We buy kitchen equipment by open tender for public canteens in schools, hospitals and barracks, where stir-frying by hand takes too many cooks.
We ask for the design of an automatic drum cooking machine, which fries food by turning it in a heated drum.

1. Volume about 300 machines a year under a framework contract. Price aim: 12,000 euro each, ex works.
2. One batch is 20 kg of food, as loose as 0.6 kg per litre. The drum turns at up to 30 rpm or more.
3. Our kitchens have no gas. Each place has 380 V three-phase and 26.5 kW.
4. One cook loads solids by hand over an edge no higher than 1,100 mm. The machine empties itself into a vessel that can be taken away. Emptying starts at most 15 s after it is called for.
5. Oil and two liquid seasonings are dosed automatically, at 1 litre a minute or more each. Seasonings stand in our GN 1/9 pans, 100 mm deep; the oil supply holds at least 15 litres.
6. All of it, vessel and moving parts included, stays within 1,500 mm wide, 1,550 mm deep and 1,700 mm high.
7. Mass at most 450 kg, for upper floors. It must not tip on a 10 degree slope.
8. The drum's wall must stay below 330 °C, even if it runs dry and the control fails.
9. Drum and surroundings are rinsed with a hand spray after each shift. Water arrives by G1/2; waste leaves by DN50 behind the machine.
10. Electrical equipment to EN 60204-1, hygiene to EN 1672-2. Nobody may be trapped by a part that moves unattended.
11. Because spares are tendered too, bearings, seals, motors and reducers must have standard catalogue sizes.

---

**What 20 kg asks of the drum**

1. **Drum size.** 20 kg at 0.6 kg/l is 33 litres. A wok 414 mm across inside and 530 mm deep to its throat holds 71 litres. With its mouth 45° up it holds about 43 litres before it spills, and its lip's lower edge stands 1,000 mm above the floor. At 27.5° it holds only 22 litres, with the lip at 850 mm. A loose full batch therefore starts at 45° and comes down as it shrinks.

2. **Heat without contact.** Resistance heaters on a turning drum would need slip rings for 25 kW. An induction coil stands still. Eighteen turns of Litz cable at 72 A into 4.8 ohm could give 25 kW (72² × 4.8), but the supply leaves them 23.5 kW, at 70 A (70² × 4.8). The wok is 4 mm stainless 430, because it must be magnetic. Most other steel pieces are 304.

**Hanging a hot head that must pour**

3. **Two towers.** Head and food weigh about 165 kg. Hung from one tower, at half the 865 mm bay, they would bend it with 700 N m all the time. Between two towers each bearing takes about 810 N of the weight, and the right support can be 78 mm wide. The left cabinet, 380 mm wide, houses the tilt drive, pumps and electrics. A 60 × 40 beam joins both at the back.

4. **Tilt drive.** The food at the pouring lip, 497 mm from the axis, asks for 98 N m. I allow 300 N m for the head's own imbalance (145 kg, up to 210 mm off the axis), so the load is 400 N m. A 0.37 kW motor gives 2.5 N m; through two 30:1 worm stages at 0.3 efficiency that is 675 N m, and the reducer is rated at 500. Worm stages are cheap, but at this efficiency they may creep back, so the motor has a spring-applied brake.

5. **Trunnions.** They are 50 mm across with a 30 mm bore for cables. At 680 N m the torque arm's pin, 130 mm out, takes 5.2 kN. The arm sits on the reducer's inner face, 72 mm from the bearing's middle, so the trunnion bends with 375 N m, or 35 MPa. The torque alone shears the weld of its flange, 4 mm deep at radius 23, with 51 MPa; bending comes on top, so that seam is to be tested.

6. **Overhung wok.** Rollers under the rim would run in spilled oil and crowd the coil. A shaft on two tapered roller bearings 30209, 120 mm apart, leaves the mouth free. Food at the lip and the wok's weight bend the hub joint with about 210 N m, which asks for 21 kN to keep its face closed. The central M16 boss gives 31 kN at 100 N m. A spun cone, 3 mm thick, braces hub and floor.

7. **Spin drive.** The whole batch held at the wall at axis height needs 41 N m (196 N × 0.207 m). Doubled for sticky food, that is about 80. A 0.55 kW motor on a 40:1 worm gives 95 N m (3.5 × 40 × 0.68) at 37 rpm. The shaft's tail, 21 mm under its keyway, sees 77 MPa at the 140 N m peak.

**Water, oil and 720 V in one head**

8. **Running gap.** The wok runs 7 mm clear of insulation and collar; sag, run-out, heat and play take about half. A slinger on the wok overlaps an 18 mm collar by 12 mm, so that drips land in the front funnel, which drains by a hose. The barrel, the lower box and the fan cover have weep holes.

9. **Wet and dry halves.** A partition 350 mm behind the cabinet's front parts pumps and water from the electrics. The dry side's large cover has a gasket, and so have the rear service cover and the screen's hatch: with 380 V behind the rear cover and a hand spray in daily use, sheet on bare sheet would let water in. The gasket is 24 mm wide, so their rims are 25 mm, where 12 to 15 mm would not hold it, and eight screws press each cover down along all four sides. The screen's speaker is waterproof and sealed round its slots. The rear fans blow into hoods that open only downward, by 60 cm² each, against 58 cm² of slots in the fan's guard.

10. **Runaway heat.** The generator's full 25 kW into 12 kg of heated wall raises it 4.4 K a second. A separate thermocouple trips a latching limiter at 280 °C. With 3 s of lag the wall reaches about 293 °C.

11. **Dosing.** Three peristaltic pumps give 1.2 l/min each. The nozzles aim at the mouth in its 27.5° position, so liquids go in there. The oil container holds 17 litres.

**The basin under the fan cover**

12. **Low pour.** At 30° down the lip is 90 mm above the basin's rim, which limits splashing. The price is a 6 mm gap where the fan cover passes over the rim. Under 25° the head therefore moves only while both green buttons are held, one with each hand. The tray's slots let it be levelled lower, never higher.

**Making 300 a year for the price**

- Panels, boxes, cradle and tray: laser-cut sheet, bent or rolled, TIG-welded. This needs no press tools. Skins are 1.5 mm over a tube frame, which holds mass and cost down. Flanges that stop short of a plate's corner need reliefs at their ends.
- Wok, funnel, basin, cone and slinger: spun on formers, so all are round.
- Shaft, housing, trunnions, hubs, nozzles: turned. The spindle's bearing seats are ground, those in the housing after its flange is welded on.
- Cheeks: bored and faced in line after the cradle is welded, since welding pulls them out of line.
- Frame, legs, dip tubes: sawn tube with square or mitred ends.
- Coil rings, combs: phenolic laminate, cut flat; metal rings would be shorted turns.
- Bought: gearmotors, bearings, seals, pumps, fans, 25 kW generator, switchgear, touch panel, sensors, spray gun, containers, feet.

**Cables and hoses**

- Coil pair, spin motor, fans and earth pass through the left trunnion and twist over 120°. The coil does not spin, so no slip ring is needed.
- Sensor leads pass through the right trunnion and return inside the rear beam.
- Pump and control leads cross the partition high up, through a membrane plate.

**Assembly**

1. Press in the clinch nuts; weld cabinet, support and tray; level them.
2. Weld and bore the cradle; screw it into the barrel.
3. Fit the flange bearings, hoist the head, push the trunnions out from inside and bolt them.
4. Fit spindle, spin drive, their leads and rear housing.
5. Fit coil with its leads, front ring and wok; tighten the boss; fit the fans and close the boxes.
6. Fit generator, control plate, stop cam, tilt drive and encoder.
7. Add pumps, hoses, screen and the remaining cables; test earth, limiter and stop circuit; close the covers; screw on the fan hoods; lay in grate and basin.

**Service**

- The wok comes out forwards after its boss is unscrewed with a 36 mm socket.
- Two screws free the nozzle strip. Dip tubes lift out of their pans.

**Check against the brief**

1. Price: not costed. Sheet and spun work without press tools, worm drives and bought controls serve it. Parts and hours must be summed against 12,000 euro before release.
2. Batch: met for volume, 43 litres at 45° against 33. Turning heaps it to one side; if it spills in tests, it must start steeper. Speed: met, 37 rpm against 30.
3. Supply: not shown. The sum gives 25.8 kW against 26.5, but with an assumed 95 % and the motors' output, not their intake. The whole intake must be measured, and the generator set lower if need be. At full power it would be missed: coil 24.9 kW, motors 0.9 kW and 24 V parts 0.2 kW leave only 0.5 kW for losses, but at 95 % the generator alone loses 1.3 kW (24.9 / 0.95 − 24.9). The generator is therefore set to give the coil 23.5 kW, which heats 6 % slower and brings the sum to 25.8 kW (23.5 / 0.95 + 1.1).
4. Loading edge: met, 1,000 mm at 45° against 1,100. Vessel: met, the basin lies loose on the grate. Start of emptying: met, 13 s against 15 even from the highest position (120° at 9.3°/s). Complete emptying: to be tested.
5. Dosing: 1.2 l/min, to be tested with cold oil. Oil: met, 17 litres against 15. Seasonings: met, two GN 1/9 pans, 100 mm deep.
6. Space: met, 1,334 wide over drip rail and screws, 1,365 deep with the head's swing, 1,515 high, against 1,500, 1,550 and 1,700.
7. Mass: estimated at 320 to 390 kg, to be weighed. Tipping: estimated at 17°, to be tested with a full wok.
8. Wall temperature: about 293 °C, to be tested.
9. Rinsing, water and waste: connections met, G1/2 and DN50; tightness to be tested.
10. Standards: to be tested. Trapping: missed near 77°, where the rear housing passes 17 mm over the basin's back rim (900 − 518 − 365) with no button held: both must be asked for at every angle. The drive can press with 1.3 kN at the fan cover (680 N m / 0.53 m), so safety rests on the held buttons, not on weak torque. With only one, the cook's other hand could lie on the basin's rim. The second green button is 271 mm from the first, further than one hand spans, and both must go down within half a second, so that neither can be wedged. Only the controller board reads them; as one fault there could move the head, a two-hand safety relay must take over.
11. Catalogue sizes: missed for the tilt reducer, whose 50 mm bore is made to order for the cables. The trunnion must step down to a catalogue bore and let the cables out ahead of it; strength and room are to be worked out. This change, those to the buttons' control under 10 and the one to the hub's weld, named below, are not in the model yet, and all hold up its release. Met for bearings (30209, UCF210, UCFL210), shaft seals (55 × 85 × 10, VA-50), the tilt motor (frame 71) and the spin reducer (size 063); the boss's graphite ring and the spin motor's flange are to be checked.

**Weak spots I accept, unless a change is named**

- If the cam is driven into its buffer at 680 N m, the key presses on the trunnion with 200 MPa, close to the yield of 304. The inverter must be limited to the reducer's 500 N m, which leaves 147 MPa.
- The hub's weld bears the wok's bending at every turn; its life is to be tested. A crack could drop a hot, full wok, so weld and cone must first be sized for endless life, which may cost some weight.
- The rear fans' hoods stop spray from above, behind and the sides, but not from straight below. They are to be tested for spray and cooling.
- The tray's sump is only 50 to 60 mm above the floor, which makes mopping under it hard. It needs castors to roll out on, or the buyer must be asked whether this will do.
- The front ring hangs on the coil's laminate cage. If someone leans on it, the barrel catches it after 1 mm.

design.py (build123d, millimetres) builds the pieces and their assembly, and ends with product, the parts list, where each made piece names the folder of its shop programs. Its other words: bodies: what moves as one, the first standing still; joins: how the copies of a body hold; joints: a tree, each at 0 in the pose drawn; flexible: thin and springy; couples: gears, screws, belts and cables; cables: drawn only; order: each copy with the way it comes from, and how far; show: about six seconds of the product at work; bends: pressed aside as the other moves; carries: the load of its use; yearly: how many are made in a year; spec: the ratings, loads, sizes and flows of such a product; drives: what moves each axis; tools: tool points with their payload; unit: two parts of one bought reducer or screw. Part 1 of 5:

FILE: design.py
"""Automatic drum cooking machine: a spinning, induction-heated wok in a tilting head, between a control cabinet and a slim support."""

from math import asin, atan2, cos, degrees, hypot, radians, sin, sqrt, tan

from build123d import *


# ---------------------------------------------------------------- sheet
SKIN, COVER, PLATE, LUG_T, DOUBLER_T = 1.5, 1.2, 3, 4, 5
BEND_R, ROUND_R = 1.5, 12  # inside radii of plain bends and of the rounded front corners
EDGE_BREAK = 0.3  # cut edges within a hand's reach are brushed round, and drawn as chamfers
CLINCH_HOLE, M4_CLEAR, M5_CLEAR, M6_CLEAR, M8_CLEAR, M10_CLEAR = 5.4, 4.5, 5.5, 6.6, 9, 11

# ---------------------------------------------------------------- towers (origin: the cabinet's front left corner, on the floor)
LEG_H, DEPTH = 150, 860
CAB_W, CAB_H = 380, 1205
BAY_W = 865
SUP_X, SUP_W, SUP_H = CAB_W + BAY_W, 78, 995
DECK, CAB_ROOF, SUP_ROOF = LEG_H + SKIN, CAB_H - SKIN, SUP_H - SKIN
FRONT_RETURN, REAR_RETURN, TOP_LIP, FLOOR_LIP = 75, 45, 46, 36  # the rim that a side cover is screwed to
HANG_W, HANG_Z = 465, 1090  # the overhang that carries the nozzles
HANG_SIDE, HANG_BACK, HANG_CORNER, HANG_RAKE = 58, 96, 439, 44
NOZZLE_PITCH, NOZZLE_HOLE = 34, 8.2
NOZZLE_STRIP, NOZZLE_WINDOW, STRIP_SCREWS = (110, 28), (84, 16), [(-49, 0), (49, 0)]  # the nozzles come out on a strip for cleaning
BUTTON_Z, BUTTON_HOLE = 1141, 22.3
BUTTON_X = [91, 152, 213]
STOP_AT = (286, 1147)
SECOND_AT = (350, 1060)  # the other hand's green button, 271 from the first: further than one hand spans
NICHE_X, NICHE_W, NICHE_Z, NICHE_TOP, NICHE_R, SHELF_Z = 185, 307, 193, 790, 15, 597
NICHE_D = 320
COVER_FRONT, COVER_EDGE, COVER_DROP = 52, 3, 23
COVER_ROWS, COVER_COLUMNS = [208, 490, 776], [173, 417, 656]
COVER_FRONT_Y, COVER_REAR_Y, COVER_LOW_Z = 61, 840, 170
RIGHT_TOP_SCREWS = [(y, SUP_H - 33) for y in (425, 499, 667, 803)]
RIGHT_FRONT_SCREWS = [(COVER_FRONT_Y, z) for z in (*COVER_ROWS, 953)]
REAR_SCREWS = [(COVER_REAR_Y, z) for z in COVER_ROWS]
LOW_SCREWS = [(y, COVER_LOW_Z) for y in COVER_COLUMNS]
PARTITION_Y, PARTITION_LIP = 350, 40  # pumps and water lie ahead of it, the electrics behind
DOOR_TO, LEFT_FROM, GASKET_W, GASKET_T = PARTITION_Y - 22, PARTITION_Y - 20, 24, 1.5  # each side has its own cover
DOOR_ROWS, LEFT_ROWS, LEFT_COLUMNS = range(208, 1150, 310), range(208, 1150, 186), [430, 590, 750]
DOOR_FRONT_SCREWS, DOOR_REAR_SCREWS = [[(y, z) for z in DOOR_ROWS] for y in (COVER_FRONT_Y, DOOR_TO - 9)]
LEFT_FRONT_SCREWS, LEFT_REAR_SCREWS = [[(y, z) for z in LEFT_ROWS] for y in (LEFT_FROM + 9, COVER_REAR_Y)]
LEFT_TOP_SCREWS, LEFT_LOW_SCREWS = [[(y, z) for y in LEFT_COLUMNS] for z in (CAB_H - 33, COVER_LOW_Z)]
ENTRY_AT, ENTRY_CUT, ENTRY_PITCH = (244, 1095), (86, 36), 9  # the leads pass the partition above pumps and valve
ENTRIES = {"stop": 5, "valve": 4, "buttons": 4, "probe 1": 3, "probe 2": 3, "screen": 7, "pump 1": 4, "pump 2": 4, "pump 3": 4}  # their diameters
AIR_AT, AIR_PITCH, FLOOR_DRAINS = (CAB_W / 2, 575), (220, 310), [(12, 330), (190, 100), (190, 330)]
INLET_AT, HOSE_D, HOSE_HOLE = (80, 333), 20, 26  # the water's hose rises through the floor, behind the niche
HATCH_AT, HATCH_W, HATCH_H = (195, 960), 230, 320  # service opening behind the tilt drive
HATCH_RIM = 25  # the rims of its cover, and of the screen's hatch, are as wide as their gaskets ask for
HATCH_SCREWS = [(HATCH_AT[0] + i * (HATCH_W / 2 + 14), HATCH_AT[1] + j * (HATCH_H / 2 + 14)) for i in (-1, 0, 1) for j in (-1, 0, 1) if i or j]
FAN_W, FAN_T, FAN_PITCH = 120, 38, 105  # 120 mm axial fan
CAB_FANS = [(215, 300), (215, 690)]
FAN_HOOD_W, FAN_HOOD_D, FAN_HOOD_RIM, FAN_HOOD_TOP, FAN_HOOD_LOW = 120, 50, 16, 59.3, -75  # inside; heights from the fan's middle
ISOLATOR_AT, GLAND_AT, EARTH_AT = (100, 690), (100, 575), (215, 520)
ISOLATOR_BOX, KEY_NOTCH = (60, 92, 75), (3.2, 24.1)  # the notch of a 22 mm hole to IEC 60947-5-1
HATCH_COVER = (HATCH_W + 2 * HATCH_RIM, HATCH_H + 2 * HATCH_RIM)
DRIP_LEG, DRIP_OUT = 12, 7  # rails that lead water over the edges of covers and vents
DRIP_Z = [HATCH_AT[1] + HATCH_COVER[1] / 2 + DRIP_OUT + 0.5, *(z + FAN_W / 2 + DRIP_OUT + 1 for _, z in CAB_FANS)]
LEG_D, FOOT_H, LEG_X, LEG_Y = 53, 30, [42, 342, 1284], [45, 800]
FOOT_PLUG, FOOT_STEM = 65, 85  # the tops of the insert and of the M16 stem
LEG_HOLE = LEG_D + 0.4  # the legs pass through the floors, and bear on the frame
ELBOW_AT, GUN_AT = (180, 852), (410, 74, 781)

# ---------------------------------------------------------------- frame
TUBE, TUBE_WALL, LIGHT_WALL, POST_WALL = 40, 2, 1.5, 4
BEAM_W, BEAM_WALL = 60, 3  # the rear beam runs through both towers, and the three long rails end on it
RAIL_FROM, RAIL_TO = 25, DEPTH - SKIN - BEAM_W
RAIL_LEFT, RAIL_RIGHT, RAIL_SUPPORT = 42, CAB_W - SKIN - TUBE / 2, SUP_X + SKIN + TUBE / 2
BEAM_X, BEAM_Y, BEAM_L = RAIL_LEFT - TUBE / 2, RAIL_TO + BEAM_W / 2, RAIL_SUPPORT - RAIL_LEFT + TUBE
TOP_RAIL_FROM, TOP_RAIL_TO, FRONT_CROSS = 110, BEAM_Y + TUBE / 2, RAIL_FROM + TUBE / 2
CROSS_L = RAIL_RIGHT - RAIL_LEFT - TUBE
RAIL_TOP = DECK + TUBE
POST_SPAN, SUPPORT_SPAN = 230, 250
DUCT_X, DUCT_Y = [310, RAIL_SUPPORT], [BEAM_Y - 11, BEAM_Y + 11]  # the sensor leads cross the bay inside the rear beam

# ---------------------------------------------------------------- tray and basin (origin: their middle, on the floor)
DRUM_X = CAB_W + BAY_W / 2
TRAY_W, TRAY_D, TRAY_H, TRAY_FASCIA = 840, RAIL_TO - SKIN, 153, 33
MARGIN, MARGIN_FALL = 68, 7
SUMP_INSET, SUMP_Z = 50, 60
SUMP_FALL = 10  # to the drain at the back
SUMP_W, SUMP_D = TRAY_W - 2 * SUMP_INSET, TRAY_D - 2 * SUMP_INSET
SUMP_TOP = TRAY_H - (SUMP_INSET + SKIN) * tan(radians(MARGIN_FALL)) - SKIN / cos(radians(MARGIN_FALL))
TRAY_FOOT, TRAY_FOOT_X, TRAY_FOOT_Y = 38, 341, 326
TOE_T, TOE_H, TOE_PLUG, TOE_STEM = 4, 6, 36, 48  # the tops of a levelling toe, its insert's rim, the insert and the M12 stem
BACK_WALL_TOP, TRAY_SCREWS, TRAY_SLOT = 200, [(x, 176) for x in (-340, 0, 340)], 5  # slots let the tray be levelled lower, never nearer the fan cover
DRAIN_D, DRAIN_L, DRAIN_Z = 50, 130, SUMP_Z - SUMP_FALL + 25  # DN50, level with the sump's floor; it ends behind the machine
STRAINER_W, STRAINER_D, STRAINER_H = 190, 40, 70
BAR_D, BAR_PITCH, BARS, BAR_L, GRATE_Z, BEARER_PITCH = 8, 36, 18, 696, 148, 200
BASIN_Y, BASIN_R, BASIN_H, BASIN_KNEE, BASIN_KNEE_R, BASIN_MOUTH = 232, 413, 217, 276, 163, 377
BASIN_STOP_D, BASIN_STOP_UP, BASIN_STOP_L = 16, 100, 136  # two posts on the grate stop the basin under the pouring lip
BASIN_SENSOR_AT, BASIN_SENSOR_OUT = (BASIN_Y, GRATE_Z + BASIN_H - 8), 5  # in the support's wall, square to the basin's rim

# ---------------------------------------------------------------- screen (origin: on the post's axis, under the housing)
POST_AT, POST_H, POST_D, POST_FLANGE, POST_BORE, POST_RELIEF = (255, 46), 63, 32, 50, 20, 27.6
POST_HOLE, POST_SPIGOT = 30.3, 28
SCREEN_W, SCREEN_H, SCREEN_LEAN = 346, 247, 14
SCREEN_FRONT, SCREEN_SIDE, SCREEN_BACK, SCREEN_BACK_W, SCREEN_R = -58, 62, 148, 250, 6
BEZEL_W, BEZEL_H, BEZEL_UP, GLASS_W, GLASS_H = 300, 212, 128, 254, 154
PANEL_CUT, PANEL_STUDS = (262, 180), (284, 150)
SCREEN_HATCH = (180, 170)
SCREEN_COVER = (SCREEN_HATCH[0] + 2 * HATCH_RIM, SCREEN_HATCH[1] + 2 * HATCH_RIM)
SCREEN_HATCH_SCREWS = [(i * (SCREEN_HATCH[0] / 2 + 14), SCREEN_H / 2 + j * (SCREEN_HATCH[1] / 2 + 14)) for i in (-1, 0, 1) for j in (-1, 0, 1) if i or j]
SPEAKER_Z, SPEAKER_PITCH = 140, (64, 80)  # on the right rear face

# ---------------------------------------------------------------- head (origin: where the axes cross; z along the wok, y its top)
TILT_Y, TILT_Z, TILT = 615, 900, 27.5
POUR, UPRIGHT, OVERRUN = -30, 90, 3  # the mouth's angle above level at each end; the buffer stands 3 degrees beyond
WOK_R, WOK_T, WOK_FLOOR, THROAT, LIP, LIP_R = 207, 4, -170, 360, 415, 273
WOK_BACK = WOK_FLOOR - WOK_T
RING_R, RING_FRONT, RING_BACK, FUNNEL_R, FUNNEL_FLOOR, RING_SCREW_R = 394, 312, 260, 274, 202, 247
RUNNING_GAP = 7  # round the wok, to collar and insulation; sag, run-out, heat and play take 3.5 of it
RING_HOLE_R = WOK_R + WOK_T + RUNNING_GAP
SPILL_H, RING_STUD_AT = 18, (-255, 0)  # collar against spills, and the front ring's earth stud
SLINGER_Z, SLINGER_H = FUNNEL_FLOOR + SPILL_H + 8, 20  # its skirt overlaps the collar by 12
GUTTER_ANGLE, GUTTER_R, GUTTER_D, GUTTER_Z, GUTTER_L = 258, 262, 16, 181, 38  # the funnel's drain
BARREL_R, BARREL_FRONT, BARREL_BACK = 353, 268, -285
HOOD_W, HOOD_TOP, HOOD_FOOT, HOOD_FRONT, HOOD_BACK, HOOD_R = 342, 466, 313, 176, -75, 55
HOOD_SCREWS = [(330, -22), (330, 122)]
VENT_GUARD = (290, 90, 25)
CHIN_W, CHIN_LOW, CHIN_FRONT, CHIN_SLOPE, CHIN_L = 420, -442, 162, 13.5, 345
COWL_W, COWL_H, COWL_FROM, COWL_RAKE, COWL_R = 320, 116, 37, 50, 45
COWL_SCREWS = [(-120, 14), (-264, 14)]
WEEP_D, WEEP_IN = 8, 12  # weep holes, and how far they lie from the walls
GRILLE_FROM, GRILLE_PITCH, GRILLE_SLOTS, GRILLE_SLOT = 150, 14, 13, (8, 54)
HEAD_FANS, FAN_LEAD_AT = [(-70, -215), (70, -215)], (-29, -120)
EYE_AT, EYE_D, EYE_L, EYE_CAP_D, EYE_CAP_L = (92, -403), 42, 42, 39, 20  # holder of the presence sensor
CAN_W, CAN_TOP, CAN_R, CAN_END = 472, 262, 65, -505  # rear housing
CAN_LOW, CAN_RIM = -115, 22
CAN_SCREWS = [(x, y) for x in (-110, 110) for y in (CAN_LOW - 12, CAN_TOP + 12)] + [(x * (CAN_W / 2 + 12), y) for x in (-1, 1) for y in (0, 147)]
DISC_D, DISC_T, BOSS_D, BOSS_L = 120, 18, 40, 116
BOSS_STUD, BOSS_RELIEF, BOSS_FLATS, FLATS_L = 42, 13, 36, 38
BOSS_BORE, BOSS_SEAL, SEAL_T = 17, 30, 1  # a graphite ring, pressed from 1.5 into its recess

# ---------------------------------------------------------------- cradle and tilt joint
CRADLE_W, CRADLE_H, CHEEK_T, CHEEK_R, WEB, WEB_T = 652, 200, 10, 70, -226, 6
BULKHEAD = BARREL_BACK + PLATE
CHEEK_SCREWS = [(i * (CRADLE_W + CHEEK_T) / 2, j * 60) for i in (-1, 1) for j in (-1, 1)]
TRUNNION_D, TRUNNION_BORE, TRUNNION_PLAY, TRUNNION_STUB, WALL_HOLE = 50, 30, 0.04, 46, 54  # 50 f7
FLANGE_D, FLANGE_T, FLANGE_PCD = 116, 12, 90
CHEEK_LUG = -130  # M6 for the earth bond on the left, and for the sensors' junction box on the right
SPOT_FACE, WELD_BEVEL = 0.5, 4  # the cheeks are bored and faced in line after welding; a 4 mm V seam takes 680 N m with 51 MPa
TRUNNION_IN = CRADLE_W / 2 + SPOT_FACE - FLANGE_T
DRIVE_TRUNNION_L, IDLE_TRUNNION_L, LOCK_WASHER_T = 408, 185, 2
PAD_T, UNIT_W, UNIT_PITCH, UNIT_FLANGE, UNIT_H = 12, 143, 111, 16, 54.6  # bearing plate, and the flange unit UCF210
UNIT_WASHER_T = 2.5  # M12 bolts in its 16 mm holes leave 2 mm each way to line the towers up
IDLE_PITCH, IDLE_WASHER_T = 157, 3  # flange unit UCFL210: its two M16 bolts lie well under the support's lip
PAD_X = CAB_W - SKIN - PAD_T
INSERT_R, SET_SCREW_Z, SET_SCREW_L, GROOVE_D, GROOVE_W = 31.25, UNIT_H - 10, 8, 46, 8.2
ENCODER_L, ENCODER_SCREW_Z = 48, 42
CAM_X, CAM_T, CAM_R, CAM_ROOT, CAM_ARM = PAD_X - UNIT_H, 12, 190, 50, 12
CAM_HUB_D, CAM_HUB_L, CAM_SPIGOT, CAM_BORE = 76, 38, 66, TRUNNION_D + 0.1
PIN_R, PIN_D, BUFFER_D, ARM_T = 130, 28, 36, 8
TILT_KEY = (14, 9, 160, 5.5, 3.8)  # DIN 6885: width, height, length, depth in the shaft and in the hub
TILT_BOX, FIRST_BOX, SPIN_BOX = (90, 103, 130), (50, 60, 85), (63, 72, 103)  # worm stages: centre distance, half height, width
TILT_BOX_X = CAM_X - CAM_HUB_L - TILT_BOX[2] / 2 - 5
TILT_BOX_PCD, TILT_BOX_SPIGOT, FIRST_STAGE, TILT_STAGE_RATIO = 130, 110, 185, 30
CIRCLIP_X, CIRCLIP_D, CIRCLIP_T, CIRCLIP_GROOVE = TILT_BOX_X - TILT_BOX[2] / 2 - 5.1, 47, 2, 2.15  # DIN 471 50 x 2, at the end of the wheel's hub
ARM_SLOT, TETHER_T = 6, 0.8  # the arm floats 3 each way on its pin, and the encoder on a spring plate
LIMIT_Z, LIMIT_PITCH, LIMIT_BOX = 762, 22, (26, 40, 22)  # a cam's edge reaches the middle of its switch where the range ends

# ---------------------------------------------------------------- spin joint
HUB_L, HUB_D, HUB_SPIGOT, NOSE_D = 32, 80, 60, 36
COLLAR, COLLAR_D, COLLAR_L = WOK_BACK - HUB_L, 55, 14
BACKING_R, BACKING_Z, BACKING_T = 185, COLLAR + 10, 3
SEAT_D, CUP_D, CUP_W, BEARING_SPAN = 45, 85, 20.75, 120  # tapered roller bearing 30209
SEAT_R, CUP_SEAT_R, NOSE_R = (SEAT_D + 0.02) / 2, (CUP_D - 0.03) / 2, (NOSE_D - 0.06) / 2  # m5, N7 and e6
FRONT_BEARING = COLLAR - COLLAR_L
REAR_BEARING = FRONT_BEARING - BEARING_SPAN
HOUSING_FRONT, HOUSING_END, HOUSING_D, HOUSING_FLANGE, HOUSING_PCD = COLLAR - 2, REAR_BEARING - CUP_W, 110, 165, 140
HOUSING_TAIL_D, HOUSING_BORE, HOUSING_FLANGE_T, SHAFT_RELIEF, SHAFT_WAIST = 104, 76, 14.5, 42.4, 44
TAIL, TAIL_D, TAIL_END = -376, 25, -488
BRACKET, BRACKET_T, BRACKET_W, BRACKET_H, BRACKET_FOOT = -382, 4, 250, 150, 46
BRACKET_SCREWS = [(i * (BRACKET_W / 2 + 27), j * 45) for i in (-1, 1) for j in (-1, 1)]
BUSH_D, BUSH_T, BUSH_HOLE, BUSH_BORE, BUSH_CAP = 22, 5, 16, 10, 2  # on these rubber bushes the reducer follows the shaft
BUSH_L = 2 * BUSH_T + BRACKET_T
SPIN_BOX_PCD, SPIN_BOX_SPIGOT, SPIN_RATIO = 95, 80, 40
NOSE_KEY, TAIL_KEY = (10, 8, 28, 5, 3.3), (8, 7, 70, 4, 3.3)  # DIN 6885
SENSOR_R, PULSE_GAP, FLAG_Z, FLAG_W = 98, 2, COLLAR + 1, 20

# ---------------------------------------------------------------- induction coil
FORMER_T, MAT_T = 3, 6
FORMER_R = RING_HOLE_R + MAT_T + FORMER_T
WIRE_D, COIL_TURNS, COIL_PITCH, COIL_FROM = 8, 18, 17, -160
CAGE_FRONT, CAGE_R, CAGE_T, ROD_D, ROD_R, ROD_THREAD = FUNNEL_FLOOR - SKIN, 280, 10, 16, 264, 20
ROD_L = CAGE_FRONT - WEB - 2 * CAGE_T
COMBS, COMB_H, COMB_END, FERRITE = 12, 14, 12, (10, 20, 150)  # each comb holds the turns at their pitch, and carries two ferrites
CAGE_SCREWS, CAGE_WASHER_T = [(i * 255, j * 68) for i in (-1, 1) for j in (-1, 1)], 3
SIGHT_ANGLE, SIGHT_D, SIGHT_R, SIGHT_BAR_R, SIGHT_BAR_W = 60, 8, 245, 262, 30  # ceramic tubes lead between the turns to the heated wall
SIGHT_Z = COIL_FROM + COIL_PITCH * (COIL_TURNS - 5 + SIGHT_ANGLE / 360)  # towards the front, where a small batch leaves the wall dry
SIGHTS = [(0, 0), (-2 * COIL_PITCH, 0)]  # the thermometer, and the limiter's thermocouple, on the band that the coil heats most
SWITCH_Z = COIL_FROM + COIL_TURNS * COIL_PITCH + 14  # the thermal switch guards the former, 15 clear of the last turn

# ---------------------------------------------------------------- dosing and electrics
PAN_X, PAN_Y, PAN_W, PAN_L, PAN_H = [101, 255], 92, 108, 176, 102  # GN 1/9
POT_AT, POT_W, POT_L, POT_H = (182, 155), 240, 270, 272
TUBE_D, DIP_WALL, PROBE_D, GROMMET_HOLE = 8, 1, 5, 12
UNION_D, UNION_L, UNION_GRIP, NOZZLE_STUB = 14, 34, 16, 21  # push-in union for 8 mm tube
DIP_AT, PROBE_AT, LONG_DIP_AT = [(NICHE_X + i * 67, 27) for i in (-1, 1)], [(NICHE_X + i * 67, 72) for i in (-1, 1)], (178, 85)
DIP_TOP, DIP_L, LONG_DIP_TOP, LONG_DIP_L = NICHE_TOP + 30, 213, NICHE_Z + POT_H + 36, 298
PROBE_L, PROBE_SHANK, GROMMET_H = 194, 120, 4
PUMP_X, PUMP_Y, PUMP_Z, PUMP_PITCH = 200, [125, 200, 275], 975, 84
GENERATOR_AT, GENERATOR_W, GENERATOR_H, GENERATOR_PITCH = (190, 575), 250, 190, (190, 390)
RIVET_NUT_D, RIVET_NUT_RIM = 9, 1.5  # M6
RACK_Y, RACK_Z, RACK_W, RACK_H, RACK_T = 590, 570, 452, 340, 2  # control plate
RACK_SCREWS = [(RACK_Y - TILT_Y + i * POST_SPAN / 2, j * 158) for i in (-1, 1) for j in (-1, 1)]
DIN_Y, DIN_L, DIN_SCREWS = 85, 450, [-218, 0, 218]
FILTER_AT, INVERTER_AT, EAR_PITCH = (-190, -72), [(-100, -72), (-20, -72)], 144
BOARD_AT, BOARD_W, BOARD_H, BOARD_T, BOARD_UP = (135, -72), 160, 110, 1.6, 10
BOARD_HOLES = [(i * (BOARD_W / 2 - 5), j * (BOARD_H / 2 - 5)) for i in (-1, 0, 1) for j in (-1, 1)]
PLUG_ROW = 39
PLUGS = {  # the board's sockets
    "pump 1": (64, PLUG_ROW), "pump 2": (52, PLUG_ROW), "pump 3": (40, PLUG_ROW), "buttons": (24, PLUG_ROW), "screen": (5, PLUG_ROW),
    "probes": (-11, PLUG_ROW), "brake": (-24, PLUG_ROW), "encoder": (-39, PLUG_ROW), "limits": (-57, PLUG_ROW),
    "supply": (60, -PLUG_ROW), "safety": (42, -PLUG_ROW), "valve": (28, -PLUG_ROW), "head fans": (14, -PLUG_ROW), "cabinet fans": (0, -PLUG_ROW),
    "head sensors": (-24, -PLUG_ROW), "bus": (-54, -PLUG_ROW),
}
MODULES = {  # on the 35 mm rail: place, width, height, depth
    "breaker": (-176, 72, 85, 78), "supply breaker": (-121, 36, 85, 74), "motor breaker": (-75, 54, 85, 74), "contactor": (-19.5, 55, 110, 118),
    "relay": (21, 23, 100, 116), "repeater": (39, 12, 100, 110), "supply": (78, 64, 125, 118), "limiter": (122.5, 23, 100, 116),
    "limit relay": (141, 12, 80, 94), "terminals": (181, 66, 55, 50),
}
FILTER_BOX, INVERTER_BOX = (70, 124, 85), (68, 124, 130)


# ================================================================ planes, sketches and features
def level(z):
    """Across x and y at height z; it faces up."""
    return Plane.XY.offset(z)


def side(x):
    """Across y and z at x; it faces right."""
    return Plane.YZ.offset(x)


def front(y):
    """Across x and z at y; it faces the front."""
    return Plane.XZ.offset(-y)


def ring(r, count, start=0):
    return [(r * cos(radians(start + k * 360 / count)), r * sin(radians(start + k * 360 / count))) for k in range(count)]


def grid(dx, dy, nx=2, ny=2, at=(0, 0)):
    return [(at[0] + (i - (nx - 1) / 2) * dx, at[1] + (j - (ny - 1) / 2) * dy) for i in range(nx) for j in range(ny)]


HOUSING_SCREWS, FLANGE_SCREWS, IDLE_BOLTS = ring(HOUSING_PCD / 2, 6), ring(FLANGE_PCD / 2, 6), ring(IDLE_PITCH / 2, 2)
RODS, RING_SCREWS = ring(ROD_R, 6, 30), ring(RING_SCREW_R, 3, 90)


def rect(x0, y0, x1, y1, r=0):
    return [(x0, y0, r), (x1, y0, r), (x1, y1, r), (x0, y1, r)]


def centred(w, h, r=0, at=(0, 0)):
    return rect(at[0] - w / 2, at[1] - h / 2, at[0] + w / 2, at[1] + h / 2, r)


def outline(corners):
    """A face from corners (x, y) or (x, y, radius)."""
    spots, ends = [Vector(c[0], c[1]) for c in corners], []
    for k, (c, p) in enumerate(zip(corners, spots)):
        back, ahead = (spots[k - 1] - p).normalized(), (spots[(k + 1) % len(spots)] - p).normalized()
        r, half = c[2] if len(c) > 2 else 0, radians(back.get_angle(ahead)) / 2
        ends.append((p + back * r / tan(half), p + (back + ahead).normalized() * (r / sin(half) - r), p + ahead * r / tan(half)) if r else (p,))
    edges = []
    for here, there in zip(ends, ends[1:] + ends[:1]):
        if len(here) == 3:
            edges.append(Edge.make_three_point_arc(*here))
        if (there[0] - here[-1]).length > 1e-6:
            edges.append(Edge.make_line(here[-1], there[0]))
    return Face(Wire(edges))


def strip(path, t):
    """Corners of a bent sheet's section. The metal lies left of the path, or right if t is negative; a third number is the inside radius."""
    spots, near, far = [Vector(p[0], p[1]) for p in path], [], []
    ways = [(b - a).normalized() for a, b in zip(spots, spots[1:])]
    for k, (corner, p) in enumerate(zip(path, spots)):
        a, b = ways[max(k - 1, 0)], ways[min(k, len(ways) - 1)]
        q = p + Vector(-a.Y - b.Y, a.X + b.X) * t / (1 + a.dot(b))
        r = corner[2] if len(corner) > 2 else BEND_R
        radii = (0, 0) if k in (0, len(ways)) else (r + abs(t), r) if a.cross(b).Z * t > 0 else (r, r + abs(t))
        near.append((p.X, p.Y, radii[0]))
        far.append((q.X, q.Y, radii[1]))
    return near + far[::-1]


def pad(plane, corners, depth, mode=Mode.ADD):
    extrude(plane * outline(corners), amount=abs(depth), dir=plane.z_dir * (1 if depth > 0 else -1), mode=mode)


def pocket(plane, corners, depth):
    pad(plane, corners, depth, Mode.SUBTRACT)


def rounds(plane, spots, d, depth, mode=Mode.ADD):
    discs = [plane * Face(Wire.make_circle(d / 2, Plane((x, y, 0)))) for x, y in spots]
    extrude(discs, amount=abs(depth), dir=plane.z_dir * (1 if depth > 0 else -1), mode=mode)


def holes(plane, spots, d, depth):
    rounds(plane, spots, d, depth, Mode.SUBTRACT)


def slots(plane, spots, w, h, depth):
    shapes = [plane * outline(centred(w, h, min(w, h) / 2, at)) for at in spots]
    extrude(shapes, amount=abs(depth), dir=plane.z_dir * (1 if depth > 0 else -1), mode=Mode.SUBTRACT)


def turned(profile, plane=Plane.XY, mode=Mode.ADD):
    """Revolves corners (radius, height) about the plane's normal."""
    revolve(plane.location * (Plane.XZ * outline(profile)), Axis(plane.origin, plane.z_dir), mode=mode)


def broken(profile):
    """A turned profile whose corners with a third number get a chamfer of that size."""
    out = []
    for k, (r, z, *c) in enumerate(profile):
        for other in (profile[k - 1], profile[(k + 1) % len(profile)]) if c else ():
            far = hypot(other[0] - r, other[1] - z)
            out.append((r + (other[0] - r) * c[0] / far, z + (other[1] - z) * c[0] / far))
        out += [] if c else [(r, z)]
    return out


PITCH = {3: 0.5, 4: 0.7, 5: 0.8, 6: 1, 8: 1.25, 10: 1.5, 12: 1.75, 16: 2}


def blind_thread(d, depth):
    """Corners of a tapped hole below z = 0, with its tap drill 3 pitches deeper."""
    core, end = (d - PITCH[d]) / 2, depth + 3 * PITCH[d]
    return [(d / 2, 0), (d / 2, -depth), (core, -depth), (core, -end), (0, -end - core * tan(radians(31)))]


def tapped(plane, spots, d, depth):
    for x, y in spots:
        turned([(0, 0), *blind_thread(d, depth)], Plane(plane.from_local_coords((x, y, 0)), z_dir=plane.z_dir), Mode.SUBTRACT)


def countersunk(plane, spots, d, clear, depth):
    """Holes for ISO 10642 heads, 2.24 d across."""
    with Locations(plane):
        with Locations(*spots):
            CounterSinkHole(clear / 2, 1.12 * d, depth, 90)


def flange(a, b, inward, toward, length, t=SKIN, angle=90):
    """Bends a flange off a plate, with a relief at each end. a to b is the outer corner; inward runs along the plate, toward through it."""
    a, b, normal = Vector(a), Vector(b), Vector(inward).cross(Vector(toward))
    plane, span = Plane(a if normal.dot(b - a) > 0 else b, inward, normal), (b - a).length
    zone = (BEND_R + t) / tan(radians(angle / 2))
    pocket(plane.offset(-2), rect(-5, -1, zone + 1.5, t + 1), span + 4)
    pad(plane, strip([(length * cos(radians(angle)), length * sin(radians(angle))), (0, 0), (zone + 2.5, 0)], t), span)


def facet(corners, outward, t=SKIN):
    """A flat plate outside the given corners."""
    face = Face(Wire.make_polygon(corners))
    normal = face.normal_at()
    extrude(face, amount=t, dir=normal if normal.dot(Vector(outward)) > 0 else -normal)


def break_edges(part, t, size, only=lambda edge: True):
    """Chamfers both rims of each cut through a sheet. Small round holes stay sharp, for clinch nuts and seals; a size of 0 leaves the piece as cut."""
    normals = {}
    for face in part.faces():
        for edge in face.edges():
            normals.setdefault(edge, []).append(face.normal_at(edge @ 0.5))
    rims = [edge for edge, sides in normals.items() if sides[0].dot(sides[-1]) < 0.5 and abs(edge.length - t) > 0.001]
    if size:
        chamfer([edge for edge in rims if only(edge) and not (edge.is_closed and edge.radius < WALL_HOLE)], size)


def square_tube(w, h, wall, length):
    pad(level(0), centred(w, h, 1.5 * wall), length)
    pocket(level(0), centred(w - 2 * wall, h - 2 * wall, wall / 2), length)


def round_tube(d, bore, z0, z1):
    turned(rect(bore / 2, z0, d / 2, z1))


def hexagon(flats):
    return ring(flats / sqrt(3), 6)


def fan_guard(plane, at, depth):
    """Slots in front of a fan, too narrow for a finger, and the holes of its four screws."""
    for k in range(-5, 6):
        slots(plane, [(at[0], at[1] + 10 * k)], round(2 * sqrt(57**2 - (10 * abs(k) + 2) ** 2)), 6, depth)
    holes(plane, grid(FAN_PITCH, FAN_PITCH, at=at), 6, depth)


def keyway(key, shaft_d, middle):
    """Mills the seat of a parallel key into the +y side of a shaft."""
    slots(front(shaft_d / 2 - key[3]), [(0, middle)], key[0], key[2], -key[1])


def keyed_bore(key, d, z0, z1):
    holes(level(z0), [(0, 0)], d, z1 - z0)
    pocket(level(z0), rect(-key[0] / 2, 0, key[0] / 2, d / 2 + key[4]), z1 - z0)


# ================================================================ cabinet
LIP_FROM, LIP_TO = FRONT_RETURN + 2, DEPTH - REAR_RETURN - 2
NICHE_LEFT, NICHE_RIGHT = NICHE_X - NICHE_W / 2, NICHE_X + NICHE_W / 2
HANG_TOP = [(HANG_W - SKIN, HANG_SIDE, CAB_ROOF), (HANG_CORNER, HANG_BACK, CAB_ROOF), (CAB_W, HANG_BACK, CAB_ROOF)]
HANG_LOW = [(x, y - HANG_RAKE, HANG_Z + SKIN) for x, y, _ in HANG_TOP]
NOZZLE_CORNERS = [Vector(p) for p in (HANG_TOP[0], HANG_TOP[1], HANG_LOW[1], HANG_LOW[0])]
NOZZLE_RUN = (NOZZLE_CORNERS[3] - NOZZLE_CORNERS[0]).normalized()
NOZZLE_FACE = Plane(sum(NOZZLE_CORNERS, Vector()) / 4, NOZZLE_RUN, (NOZZLE_CORNERS[0] - NOZZLE_CORNERS[1]).cross(NOZZLE_RUN))
NOZZLE_AT = [(k * NOZZLE_PITCH, 0) for k in (-1, 0, 1)]
CLIP_AT, CLIP_T = (GUN_AT[1], GUN_AT[2] + 12), 0.8
BEAM_NOTCH = rect(RAIL_TO, 0, DEPTH + 1, RAIL_TOP)
AIR_SCREWS = grid(*AIR_PITCH, at=AIR_AT)
FAN_HOOD_SCREWS = [p for at in CAB_FANS for p in grid(FAN_HOOD_W + 18, 90, at=at)]
ENTRY_X = {name: x for name, (x, _) in zip(ENTRIES, grid(ENTRY_PITCH, 0, len(ENTRIES), 1, ENTRY_AT))}


def make_cabinet_front(edge=EDGE_BREAK):
    with BuildPart() as part:
        pad(level(DECK), strip([(0, FRONT_RETURN), (0, 0, ROUND_R), (HANG_W, 0, ROUND_R), (HANG_W, HANG_SIDE)], SKIN), CAB_ROOF - DECK)
        pocket(front(-1), rect(CAB_W, 0, HANG_W + 1, HANG_Z + SKIN), -HANG_BACK)
        pocket(side(HANG_W - SKIN), [HANG_LOW[0][1:], (HANG_BACK, HANG_Z + SKIN), (HANG_BACK, CAB_ROOF), HANG_TOP[0][1:]], SKIN)
        pocket(front(0), [(NICHE_LEFT, NICHE_Z), (NICHE_RIGHT, NICHE_Z), (NICHE_RIGHT, NICHE_TOP, NICHE_R), (NICHE_LEFT, NICHE_TOP, NICHE_R)], -SKIN)
        holes(front(0), [*((x, BUTTON_Z) for x in BUTTON_X), STOP_AT, SECOND_AT], BUTTON_HOLE, -SKIN)
        holes(side(0), DOOR_FRONT_SCREWS, CLINCH_HOLE, SKIN)
        break_edges(part, SKIN, edge)
    return part.part


def make_cabinet_wall(edge=EDGE_BREAK):
    with BuildPart() as part:
        pad(side(CAB_W), rect(SKIN, DECK, DEPTH - SKIN, CAB_ROOF), -SKIN)
        holes(side(CAB_W), [(TILT_Y, TILT_Z)], WALL_HOLE, -SKIN)
        holes(side(CAB_W), [ELBOW_AT], 21.3, -SKIN)  # G1/2 bulkhead
        pocket(side(CAB_W), BEAM_NOTCH, -SKIN)
        holes(side(CAB_W), grid(36, 0, 2, 1, CLIP_AT), CLINCH_HOLE, -SKIN)
        pocket(side(CAB_W), [(7, HANG_Z + 8, 5), (48, HANG_Z + 8, 5), (86, CAB_ROOF - 6, 5), (7, CAB_ROOF - 6, 5)], -SKIN)  # way of the dosing hoses
        break_edges(part, SKIN, edge)
    return part.part


def make_cabinet_back(edge=EDGE_BREAK):
    with BuildPart() as part:
        pad(level(DECK), strip([(CAB_W, DEPTH), (0, DEPTH), (0, DEPTH - REAR_RETURN)], SKIN), CAB_ROOF - DECK)
        pocket(front(DEPTH), centred(HATCH_W, HATCH_H, 10, HATCH_AT), SKIN)
        holes(front(DEPTH), HATCH_SCREWS + FAN_HOOD_SCREWS, CLINCH_HOLE, SKIN)
        for at in CAB_FANS:
            fan_guard(front(DEPTH), at, SKIN)
        holes(front(DEPTH), [ISOLATOR_AT], BUTTON_HOLE, SKIN)
        pocket(front(DEPTH), centred(KEY_NOTCH[0], 4, at=(ISOLATOR_AT[0], ISOLATOR_AT[1] + KEY_NOTCH[1] - BUTTON_HOLE / 2 - 2)), SKIN)
        holes(front(DEPTH), [GLAND_AT], 40.5, SKIN)  # M40 gland
        holes(front(DEPTH), [EARTH_AT], 6, SKIN)
        holes(side(0), LEFT_REAR_SCREWS, CLINCH_HOLE, SKIN)
        break_edges(part, SKIN, edge)
    return part.part


def make_cabinet_top(edge=EDGE_BREAK):
    with BuildPart() as part:
        pad(
            level(CAB_ROOF),
            [
                (0, 0, ROUND_R + SKIN), (HANG_W, 0, ROUND_R + SKIN), (HANG_W, HANG_SIDE + 1), (HANG_CORNER + 1, HANG_BACK + SKIN), (CAB_W, HANG_BACK + SKIN),
                (CAB_W, DEPTH), (0, DEPTH, 3),
            ],
            SKIN,
        )
        flange((0, LIP_FROM, CAB_H), (0, LIP_TO, CAB_H), (1, 0, 0), (0, 0, -1), TOP_LIP)
        holes(level(CAB_ROOF), [POST_AT], POST_HOLE, SKIN)
        holes(side(0), LEFT_TOP_SCREWS, CLINCH_HOLE, SKIN)
        break_edges(part, SKIN, edge)
    return part.part


def make_post_plate():
    """It takes a push on the screen to the front skin and the first cross rail."""
    with BuildPart() as part:
        pad(level(CAB_ROOF), rect(POST_AT[0] - 100, SKIN, POST_AT[0] + 100, TOP_RAIL_FROM, 3), -DOUBLER_T)
        holes(level(CAB_ROOF), [POST_AT], POST_HOLE, -DOUBLER_T)
    return part.part


def make_cabinet_floor(edge=EDGE_BREAK):
    with BuildPart() as part:
        pad(level(LEG_H), [(0, 0, ROUND_R + SKIN), (CAB_W, 0), (CAB_W, DEPTH), (0, DEPTH, 3)], SKIN)
        flange((0, LIP_FROM, LEG_H), (0, LIP_TO, LEG_H), (1, 0, 0), (0, 0, 1), FLOOR_LIP)
        holes(level(LEG_H), [(x, y) for x in LEG_X[:2] for y in LEG_Y], LEG_HOLE, SKIN)
        slots(level(LEG_H), grid(0, 24, 1, 12, AIR_AT), 200, 7, SKIN)  # air inlet
        holes(level(LEG_H), AIR_SCREWS, CLINCH_HOLE, SKIN)
        holes(level(LEG_H), FLOOR_DRAINS, 8, SKIN)
        holes(level(LEG_H), [INLET_AT], HOSE_HOLE, SKIN)
        holes(side(0), LEFT_LOW_SCREWS, CLINCH_HOLE, SKIN)
        break_edges(part, SKIN, edge)
    return part.part


def make_air_filter():
    with BuildPart() as part:
        pad(level(0), centred(AIR_PITCH[0] + 20, AIR_PITCH[1] + 20, 5), COVER)
        pad(level(0), centred(210, 290), 10)
        pocket(level(0), centred(206, 286), 9)
        slots(level(9), grid(0, 10, 1, 28), 200, 7, 1)
        holes(level(0), grid(*AIR_PITCH), M4_CLEAR, COVER)
    return part.part


def make_partition():
    """It is stitched in, and sealed all round with silicone."""
    edge, back = SKIN + 0.2, PARTITION_Y + COVER
    with BuildPart() as part:
        pad(front(PARTITION_Y), [(edge, DECK, 3), (CAB_W - SKIN, DECK), (CAB_W - SKIN, CAB_ROOF), (edge, CAB_ROOF, 3)], -COVER)
        flange((0, back, LEG_H + FLOOR_LIP + 2), (0, back, CAB_H - TOP_LIP - 2), (1, 0, 0), (0, -1, 0), PARTITION_LIP, COVER)
        for x in (RAIL_LEFT, RAIL_RIGHT):
            for z in (DECK + TUBE / 2, CAB_ROOF - TUBE / 2):
                pocket(front(PARTITION_Y), centred(TUBE + 0.4, TUBE + 0.4, at=(x, z)), -COVER)
        pocket(front(PARTITION_Y), centred(*ENTRY_CUT, 2, ENTRY_AT), -COVER)
        holes(side(0), DOOR_REAR_SCREWS + LEFT_FRONT_SCREWS, CLINCH_HOLE, COVER)
    return part.part


def make_entry_plate():
    with BuildPart() as part:
        pad(level(0), centred(ENTRY_CUT[0] + 12, ENTRY_CUT[1] + 12, 6), 4)
        pad(level(0), centred(*ENTRY_CUT, 2), -COVER)
        pad(level(-COVER), centred(ENTRY_CUT[0] + 1.2, ENTRY_CUT[1] + 1.2, 2.6), -2)
        for name, d in ENTRIES.items():
            holes(level(4), [(ENTRY_X[name] - ENTRY_AT[0], 0)], d, -8)
    return part.part


def make_overhang_floor():
    with BuildPart() as part:
        pad(level(HANG_Z), [(CAB_W, 0), (HANG_W, 0, ROUND_R + SKIN), (HANG_W, HANG_LOW[0][1]), *(p[:2] for p in HANG_LOW)], SKIN)
    return part.part


def make_overhang_back():
    with BuildPart() as part:
        facet([HANG_TOP[1], HANG_TOP[2], HANG_LOW[2], HANG_LOW[1]], (0, 1, 0))
    return part.part


def make_nozzle_plate():
    """It looks at the wok's mouth."""
    with BuildPart() as part:
        facet(NOZZLE_CORNERS, NOZZLE_FACE.z_dir)
        slots(NOZZLE_FACE, [(0, 0)], *NOZZLE_WINDOW, SKIN)
        holes(NOZZLE_FACE, STRIP_SCREWS, CLINCH_HOLE, SKIN)
    return part.part


def make_nozzle_strip():
    """Two screws free it, and the unions follow it out on their hoses."""
    with BuildPart() as part:
        pad(level(0), centred(*NOZZLE_STRIP, 5), SKIN)
        holes(level(0), NOZZLE_AT, NOZZLE_HOLE, SKIN)
        holes(level(0), STRIP_SCREWS, M4_CLEAR, SKIN)
    return part.part


NOZZLE = broken([(1.5, -NOZZLE_STUB), (TUBE_D / 2, -NOZZLE_STUB, 0.6), (TUBE_D / 2, 0), (6, 0), (6, 6, 2), (1.5, 6)])


def make_nozzle():
    """1.2 l/min leave its 3 mm bore at 2.8 m/s; the jet passes the wok's throat 105 from the axis."""
    with BuildPart() as part:
        turned(NOZZLE)
    return part.part


def make_niche_liner(edge=EDGE_BREAK):
    with BuildPart() as part:
        pad(level(NICHE_Z), strip([(NICHE_LEFT, SKIN), (NICHE_LEFT, NICHE_D, 3), (NICHE_RIGHT, NICHE_D)], COVER), NICHE_TOP - NICHE_Z)
        break_edges(part, COVER, edge)
    return part.part


def make_niche_side(edge=EDGE_BREAK):
    with BuildPart() as part:
        pad(side(NICHE_RIGHT), rect(SKIN, NICHE_Z, NICHE_D + COVER, NICHE_TOP), COVER)
        break_edges(part, COVER, edge)
    return part.part


NICHE_PLAN = rect(NICHE_LEFT - COVER, SKIN, NICHE_RIGHT + COVER, NICHE_D + COVER)


def make_niche_floor(edge=EDGE_BREAK):
    with BuildPart() as part:
        pad(level(RAIL_TOP), NICHE_PLAN, SKIN)
        break_edges(part, SKIN, edge)
    return part.part


def make_niche_roof(edge=EDGE_BREAK):
    with BuildPart() as part:
        pad(level(NICHE_TOP), NICHE_PLAN, SKIN)
        holes(level(NICHE_TOP), [*DIP_AT, *PROBE_AT, LONG_DIP_AT], GROMMET_HOLE, SKIN)
        break_edges(part, SKIN, edge)
    return part.part


def make_shelf(edge=EDGE_BREAK):
    with BuildPart() as part:
        pad(level(SHELF_Z), [(NICHE_LEFT, SKIN), (NICHE_RIGHT, SKIN), (NICHE_RIGHT, NICHE_D), (NICHE_LEFT, NICHE_D, 3)], -SKIN)
        holes(level(SHELF_Z), [LONG_DIP_AT], GROMMET_HOLE, -SKIN)  # way of the oil's hose
        break_edges(part, SKIN, edge)
    return part.part


DOOR_SCREWS, LEFT_SCREWS = DOOR_FRONT_SCREWS + DOOR_REAR_SCREWS, LEFT_FRONT_SCREWS + LEFT_REAR_SCREWS + LEFT_TOP_SCREWS + LEFT_LOW_SCREWS
RIGHT_SCREWS = RIGHT_FRONT_SCREWS + REAR_SCREWS + RIGHT_TOP_SCREWS + LOW_SCREWS


def left_outline(inset=0):
    return rect(LEFT_FROM + inset, LEG_H + COVER_EDGE + inset, DEPTH - COVER_EDGE - inset, CAB_H - COVER_DROP - inset, 2)


def make_left_cover(edge=EDGE_BREAK):
    with BuildPart() as part:
        pad(side(-GASKET_T), left_outline(), -COVER)
        holes(side(-GASKET_T), LEFT_SCREWS, M4_CLEAR, -COVER)
        break_edges(part, COVER, edge)
    return part.part


def make_cover_gasket():  # as squeezed from 2
    with BuildPart() as part:
        pad(side(0), left_outline(), -GASKET_T)
        pocket(side(0), left_outline(GASKET_W), -GASKET_T)
        holes(side(0), LEFT_SCREWS, M4_CLEAR, -GASKET_T)
    return part.part


def make_pump_door(edge=EDGE_BREAK):
    """Behind it are pumps, valve and 24 V only."""
    with BuildPart() as part:
        pad(side(0), rect(COVER_FRONT, LEG_H + COVER_EDGE, DOOR_TO, CAB_H - COVER_DROP, 2), -COVER)
        holes(side(0), DOOR_SCREWS, M4_CLEAR, -COVER)
        break_edges(part, COVER, edge)
    return part.part


def make_rear_cover(edge=EDGE_BREAK):
    with BuildPart() as part:
        pad(front(DEPTH + GASKET_T), centred(*HATCH_COVER, 5, HATCH_AT), -COVER)
        holes(front(DEPTH + GASKET_T), HATCH_SCREWS, M4_CLEAR, -COVER)
        break_edges(part, COVER, edge)
    return part.part


def hatch_gasket(y, size, at, spots):
    """A frame of foam, as squeezed from 2, between a back face and its cover."""
    with BuildPart() as part:
        pad(front(y), centred(*size, 5, at), -GASKET_T)
        pocket(front(y), centred(size[0] - 2 * GASKET_W, size[1] - 2 * GASKET_W, 5, at), -GASKET_T)
        holes(front(y), spots, M4_CLEAR, -GASKET_T)
    return part.part


def make_rear_gasket():
    return hatch_gasket(DEPTH, HATCH_COVER, HATCH_AT, HATCH_SCREWS)


def make_fan_hood(edge=EDGE_BREAK):
    """It keeps spray off a rear fan, and opens only downward. It is bedded in silicone, under the fan's drip rail."""
    half, foot = FAN_HOOD_W / 2, FAN_HOOD_W / 2 + FAN_HOOD_RIM
    with BuildPart() as part:
        pad(
            level(FAN_HOOD_LOW), strip([(-foot, 0), (-half, 0), (-half, FAN_HOOD_D), (half, FAN_HOOD_D), (half, 0), (foot, 0)], COVER),
            FAN_HOOD_TOP - FAN_HOOD_LOW,
        )
        holes(front(0), grid(FAN_HOOD_W + 18, 90), M4_CLEAR, -COVER)
        break_edges(part, COVER, edge)
    return part.part


def make_fan_hood_top(edge=EDGE_BREAK):
    half, out = FAN_HOOD_W / 2 + COVER, FAN_HOOD_D + COVER
    with BuildPart() as part:
        pad(level(FAN_HOOD_TOP), [(-half, 0), (half, 0), (half, out, BEND_R + COVER), (-half, out, BEND_R + COVER)], COVER)
        break_edges(part, COVER, edge)
    return part.part


def drip_rail(length, edge):
    with BuildPart() as part:
        pad(side(-length / 2), strip([(0, DRIP_LEG), (0, 0), (DRIP_OUT, -DRIP_OUT)], COVER), length)
        break_edges(part, COVER, edge)
    return part.part


def make_side_drip_rail(edge=EDGE_BREAK):
    return drip_rail(DEPTH - COVER_EDGE - COVER_FRONT, edge)


def make_rear_drip_rail(edge=EDGE_BREAK):
    return drip_rail(HATCH_COVER[0], edge)


# ================================================================ support (origin: its inner front corner, on the floor)
SUP_PLAN = [(0, 0), (SUP_W, 0, ROUND_R + SKIN), (SUP_W, DEPTH, 3), (0, DEPTH, 3)]


def make_support_front(edge=EDGE_BREAK):
    with BuildPart() as part:
        pad(level(DECK), strip([(0, 0), (SUP_W, 0, ROUND_R), (SUP_W, FRONT_RETURN)], SKIN), SUP_ROOF - DECK)
        holes(side(SUP_W), RIGHT_FRONT_SCREWS, CLINCH_HOLE, -SKIN)
        break_edges(part, SKIN, edge)
    return part.part


def make_support_wall(edge=EDGE_BREAK):
    with BuildPart() as part:
        pad(level(DECK), strip([(SUP_W, DEPTH - REAR_RETURN), (SUP_W, DEPTH), (0, DEPTH), (0, SKIN)], SKIN), SUP_ROOF - DECK)
        holes(side(0), [(TILT_Y, TILT_Z)], WALL_HOLE, SKIN)
        holes(side(0), [BASIN_SENSOR_AT], 18.3, SKIN)
        pocket(side(0), BEAM_NOTCH, 5)
        holes(side(SUP_W), REAR_SCREWS, CLINCH_HOLE, -SKIN)
        break_edges(part, SKIN, edge)
    return part.part


def make_support_top(edge=EDGE_BREAK):
    with BuildPart() as part:
        pad(level(SUP_ROOF), SUP_PLAN, SKIN)
        flange((SUP_W, LIP_FROM, SUP_H), (SUP_W, LIP_TO, SUP_H), (-1, 0, 0), (0, 0, -1), TOP_LIP)
        holes(side(SUP_W), RIGHT_TOP_SCREWS, CLINCH_HOLE, -SKIN)
        pocket(side(SUP_W), centred(80, 24, 5, (TILT_Y, SUP_H - TOP_LIP)), -SKIN)  # lets the bearing out
        break_edges(part, SKIN, edge)
    return part.part


def make_support_floor(edge=EDGE_BREAK):
    with BuildPart() as part:
        pad(level(LEG_H), SUP_PLAN, SKIN)
        flange((SUP_W, LIP_FROM, LEG_H), (SUP_W, LIP_TO, LEG_H), (-1, 0, 0), (0, 0, 1), FLOOR_LIP)
        holes(side(SUP_W), LOW_SCREWS, CLINCH_HOLE, -SKIN)
        holes(level(LEG_H), [(LEG_X[2] - SUP_X, y) for y in LEG_Y], LEG_HOLE, SKIN)
        break_edges(part, SKIN, edge)
    return part.part


def make_right_cover(edge=EDGE_BREAK):
    with BuildPart() as part:
        pad(side(SUP_W), rect(COVER_FRONT, LEG_H + COVER_EDGE, DEPTH - COVER_EDGE, SUP_H - COVER_DROP, 2), COVER)
        holes(side(SUP_W), RIGHT_SCREWS, M4_CLEAR, COVER)
        break_edges(part, COVER, edge)
    return part.part


def make_leg():
    with BuildPart() as part:
        round_tube(LEG_D, LEG_D - 2 * SKIN, FOOT_H, DECK)
    return part.part


def make_foot():
    with BuildPart() as part:
        pad(level(0), ring(LEG_D / 2, 8, 22.5), FOOT_H - 4)
        chamfer(part.edges().group_by(Axis.Z)[0], 2)
        rounds(level(0), [(0, 0)], 16, FOOT_STEM)
    return part.part


def make_foot_insert():
    plug = LEG_D / 2 - SKIN - 0.3
    with BuildPart() as part:
        turned([(8, FOOT_H - 4), (LEG_D / 2, FOOT_H - 4), (LEG_D / 2, FOOT_H), (plug, FOOT_H), (plug, FOOT_PLUG - 3), (plug - 1.5, FOOT_PLUG), (8, FOOT_PLUG)])
    return part.part

# ================================================================ tray, grate and basin
def margin(length, edge):
    """One mitred side of the tray's rim, along x; it falls toward +y."""
    slope = Plane((0, 0, TRAY_H), (1, 0, 0), (0, sin(radians(MARGIN_FALL)), cos(radians(MARGIN_FALL))))
    reach, end = MARGIN / cos(radians(MARGIN_FALL)), length / 2 - 5
    with BuildPart() as part:
        pad(slope, [(-end, 0), (end, 0), (end, 5), (length / 2 - MARGIN, reach), (MARGIN - length / 2, reach), (-end, 5)], -SKIN)
        flange((-end, 0, TRAY_H), (end, 0, TRAY_H), slope.y_dir, -slope.z_dir, TRAY_FASCIA, angle=90 - MARGIN_FALL)
        pad(front(0), rect(SKIN - length / 2, TRAY_H - TRAY_FASCIA, length / 2 - SKIN, TRAY_H - 5.5), -SKIN)
        for i in (-1, 1):  # each mitre runs on through the flange's root
            pocket(slope, [(i * end, 5), (i * (length / 2 - MARGIN), reach), (i * end, reach)], -SKIN)
        break_edges(part, SKIN, edge)
    return part.part


def make_long_margin(edge=EDGE_BREAK):
    return margin(TRAY_W, edge)


def make_side_margin(edge=EDGE_BREAK):
    return margin(TRAY_D, edge)


def sump_z(y):
    """The underside of the sump's floor."""
    return SUMP_Z - SUMP_FALL * (y / SUMP_D + 0.5)


SUMP_BACK = SUMP_D / 2 - SKIN
TRAY_FOOT_L, REAR_FOOT_L = [sump_z(i * TRAY_FOOT_Y + TRAY_FOOT / 2) - TOE_H for i in (-1, 1)]


def make_sump():
    with BuildPart() as part:
        pad(side(-SUMP_W / 2 + SKIN), strip([(-SUMP_D / 2, SUMP_TOP), (-SUMP_D / 2, SUMP_Z), (SUMP_BACK, sump_z(SUMP_BACK))], SKIN), SUMP_W - 2 * SKIN)
    return part.part


def make_sump_end(edge=EDGE_BREAK):
    with BuildPart() as part:
        pad(side(0), [(-SUMP_D / 2, SUMP_TOP), (-SUMP_D / 2, SUMP_Z, 3), (SUMP_D / 2, SUMP_Z - SUMP_FALL), (SUMP_D / 2, SUMP_TOP)], SKIN)
        break_edges(part, SKIN, edge)
    return part.part


def make_sump_back(edge=EDGE_BREAK):
    with BuildPart() as part:
        pad(front(SUMP_BACK), rect(SKIN - SUMP_W / 2, SUMP_Z - SUMP_FALL - 3, SUMP_W / 2 - SKIN, SUMP_TOP), -SKIN)
        holes(front(SUMP_BACK), [(0, DRAIN_Z)], DRAIN_D - 2 * SKIN, -SKIN)
        break_edges(part, SKIN, edge)
    return part.part


def make_tray_foot():
    with BuildPart() as part:
        square_tube(TRAY_FOOT, TRAY_FOOT, SKIN, TRAY_FOOT_L)
    return part.part


def make_rear_tray_foot():
    with BuildPart() as part:
        square_tube(TRAY_FOOT, TRAY_FOOT, SKIN, REAR_FOOT_L)
    return part.part


def make_tray_insert():
    plug = TRAY_FOOT - 2 * SKIN - 0.4
    with BuildPart() as part:
        pad(level(TOE_T), centred(TRAY_FOOT, TRAY_FOOT, 1.5 * SKIN), TOE_H - TOE_T)
        pad(level(TOE_H), centred(plug, plug, 3), TOE_PLUG - TOE_H)
        chamfer(part.edges().group_by(Axis.Z)[-1], 1)
        holes(level(TOE_T), [(0, 0)], 12, TOE_PLUG)
    return part.part


def make_tray_toe():
    with BuildPart() as part:
        pad(level(0), hexagon(32), TOE_T)
        rounds(level(0), [(0, 0)], 12, TOE_STEM)
    return part.part


def make_drain():
    return sleeve(DRAIN_D, DRAIN_D - 2 * SKIN, DRAIN_L)


def make_strainer():
    """It stands before the drain, between the grate's inner bearers."""
    half = STRAINER_W / 2
    with BuildPart() as part:
        pad(level(0), strip([(-half, STRAINER_D), (-half, 0), (half, 0), (half, STRAINER_D)], SKIN), STRAINER_H)
        slots(front(0), grid(10, 0, 17, 1), 5.5, 2 * (STRAINER_H - 15), -SKIN)
    return part.part


def make_grate_bar():
    with BuildPart() as part:
        rounds(level(-BAR_L / 2), [(0, 0)], BAR_D, BAR_L)
    return part.part


def make_grate_bearer():
    half, top = BARS * BAR_PITCH / 2, GRATE_Z - BAR_D
    with BuildPart() as part:
        pad(side(-PLATE / 2), [(-half, sump_z(-half) + SKIN, 3), (half, sump_z(half) + SKIN, 3), (half, top, 3), (-half, top, 3)], PLATE)
        for y0, y1 in ((-half + 25, -12), (12, half - 25)):
            pocket(side(-PLATE / 2), rect(y0, 0, y1, top - 28, 15), PLATE)
    return part.part


BASIN_FLARE = atan2(BASIN_MOUTH - BASIN_KNEE, BASIN_H - 2 - COVER)
BASIN_STOP_R = BASIN_KNEE + (BASIN_STOP_UP - COVER) * tan(BASIN_FLARE) + COVER / cos(BASIN_FLARE) + BASIN_STOP_D / 2 + 0.2
BASIN_STOP_X = (BEARER_PITCH + PLATE + BASIN_STOP_D) / 2
BASIN_STOPS = [(DRUM_X + i * BASIN_STOP_X, BASIN_Y + sqrt(BASIN_STOP_R**2 - BASIN_STOP_X**2)) for i in (-1, 1)]


def make_basin_stop():
    return peg(BASIN_STOP_D, BASIN_STOP_L)


BASIN = [(0, COVER), (BASIN_KNEE, COVER, BASIN_KNEE_R), (BASIN_MOUTH, BASIN_H - 2, 10), (BASIN_R, BASIN_H, 4), (BASIN_R, BASIN_H - 12)]


def make_basin():
    with BuildPart() as part:
        turned(strip(BASIN, -COVER))
        chamfer(part.edges().filter_by_position(Axis.Z, BASIN[-1][1] - 0.1, BASIN[-1][1] + 0.1), EDGE_BREAK)
    return part.part


# ================================================================ screen
SCREEN_FACE = Plane((0, SCREEN_FRONT, 0), (1, 0, 0), (0, -cos(radians(SCREEN_LEAN)), sin(radians(SCREEN_LEAN))))
SCREEN_CORNERS = [Vector(SCREEN_W / 2, SCREEN_SIDE + 0.75, SPEAKER_Z), Vector(SCREEN_BACK_W / 2, SCREEN_BACK, SPEAKER_Z)]
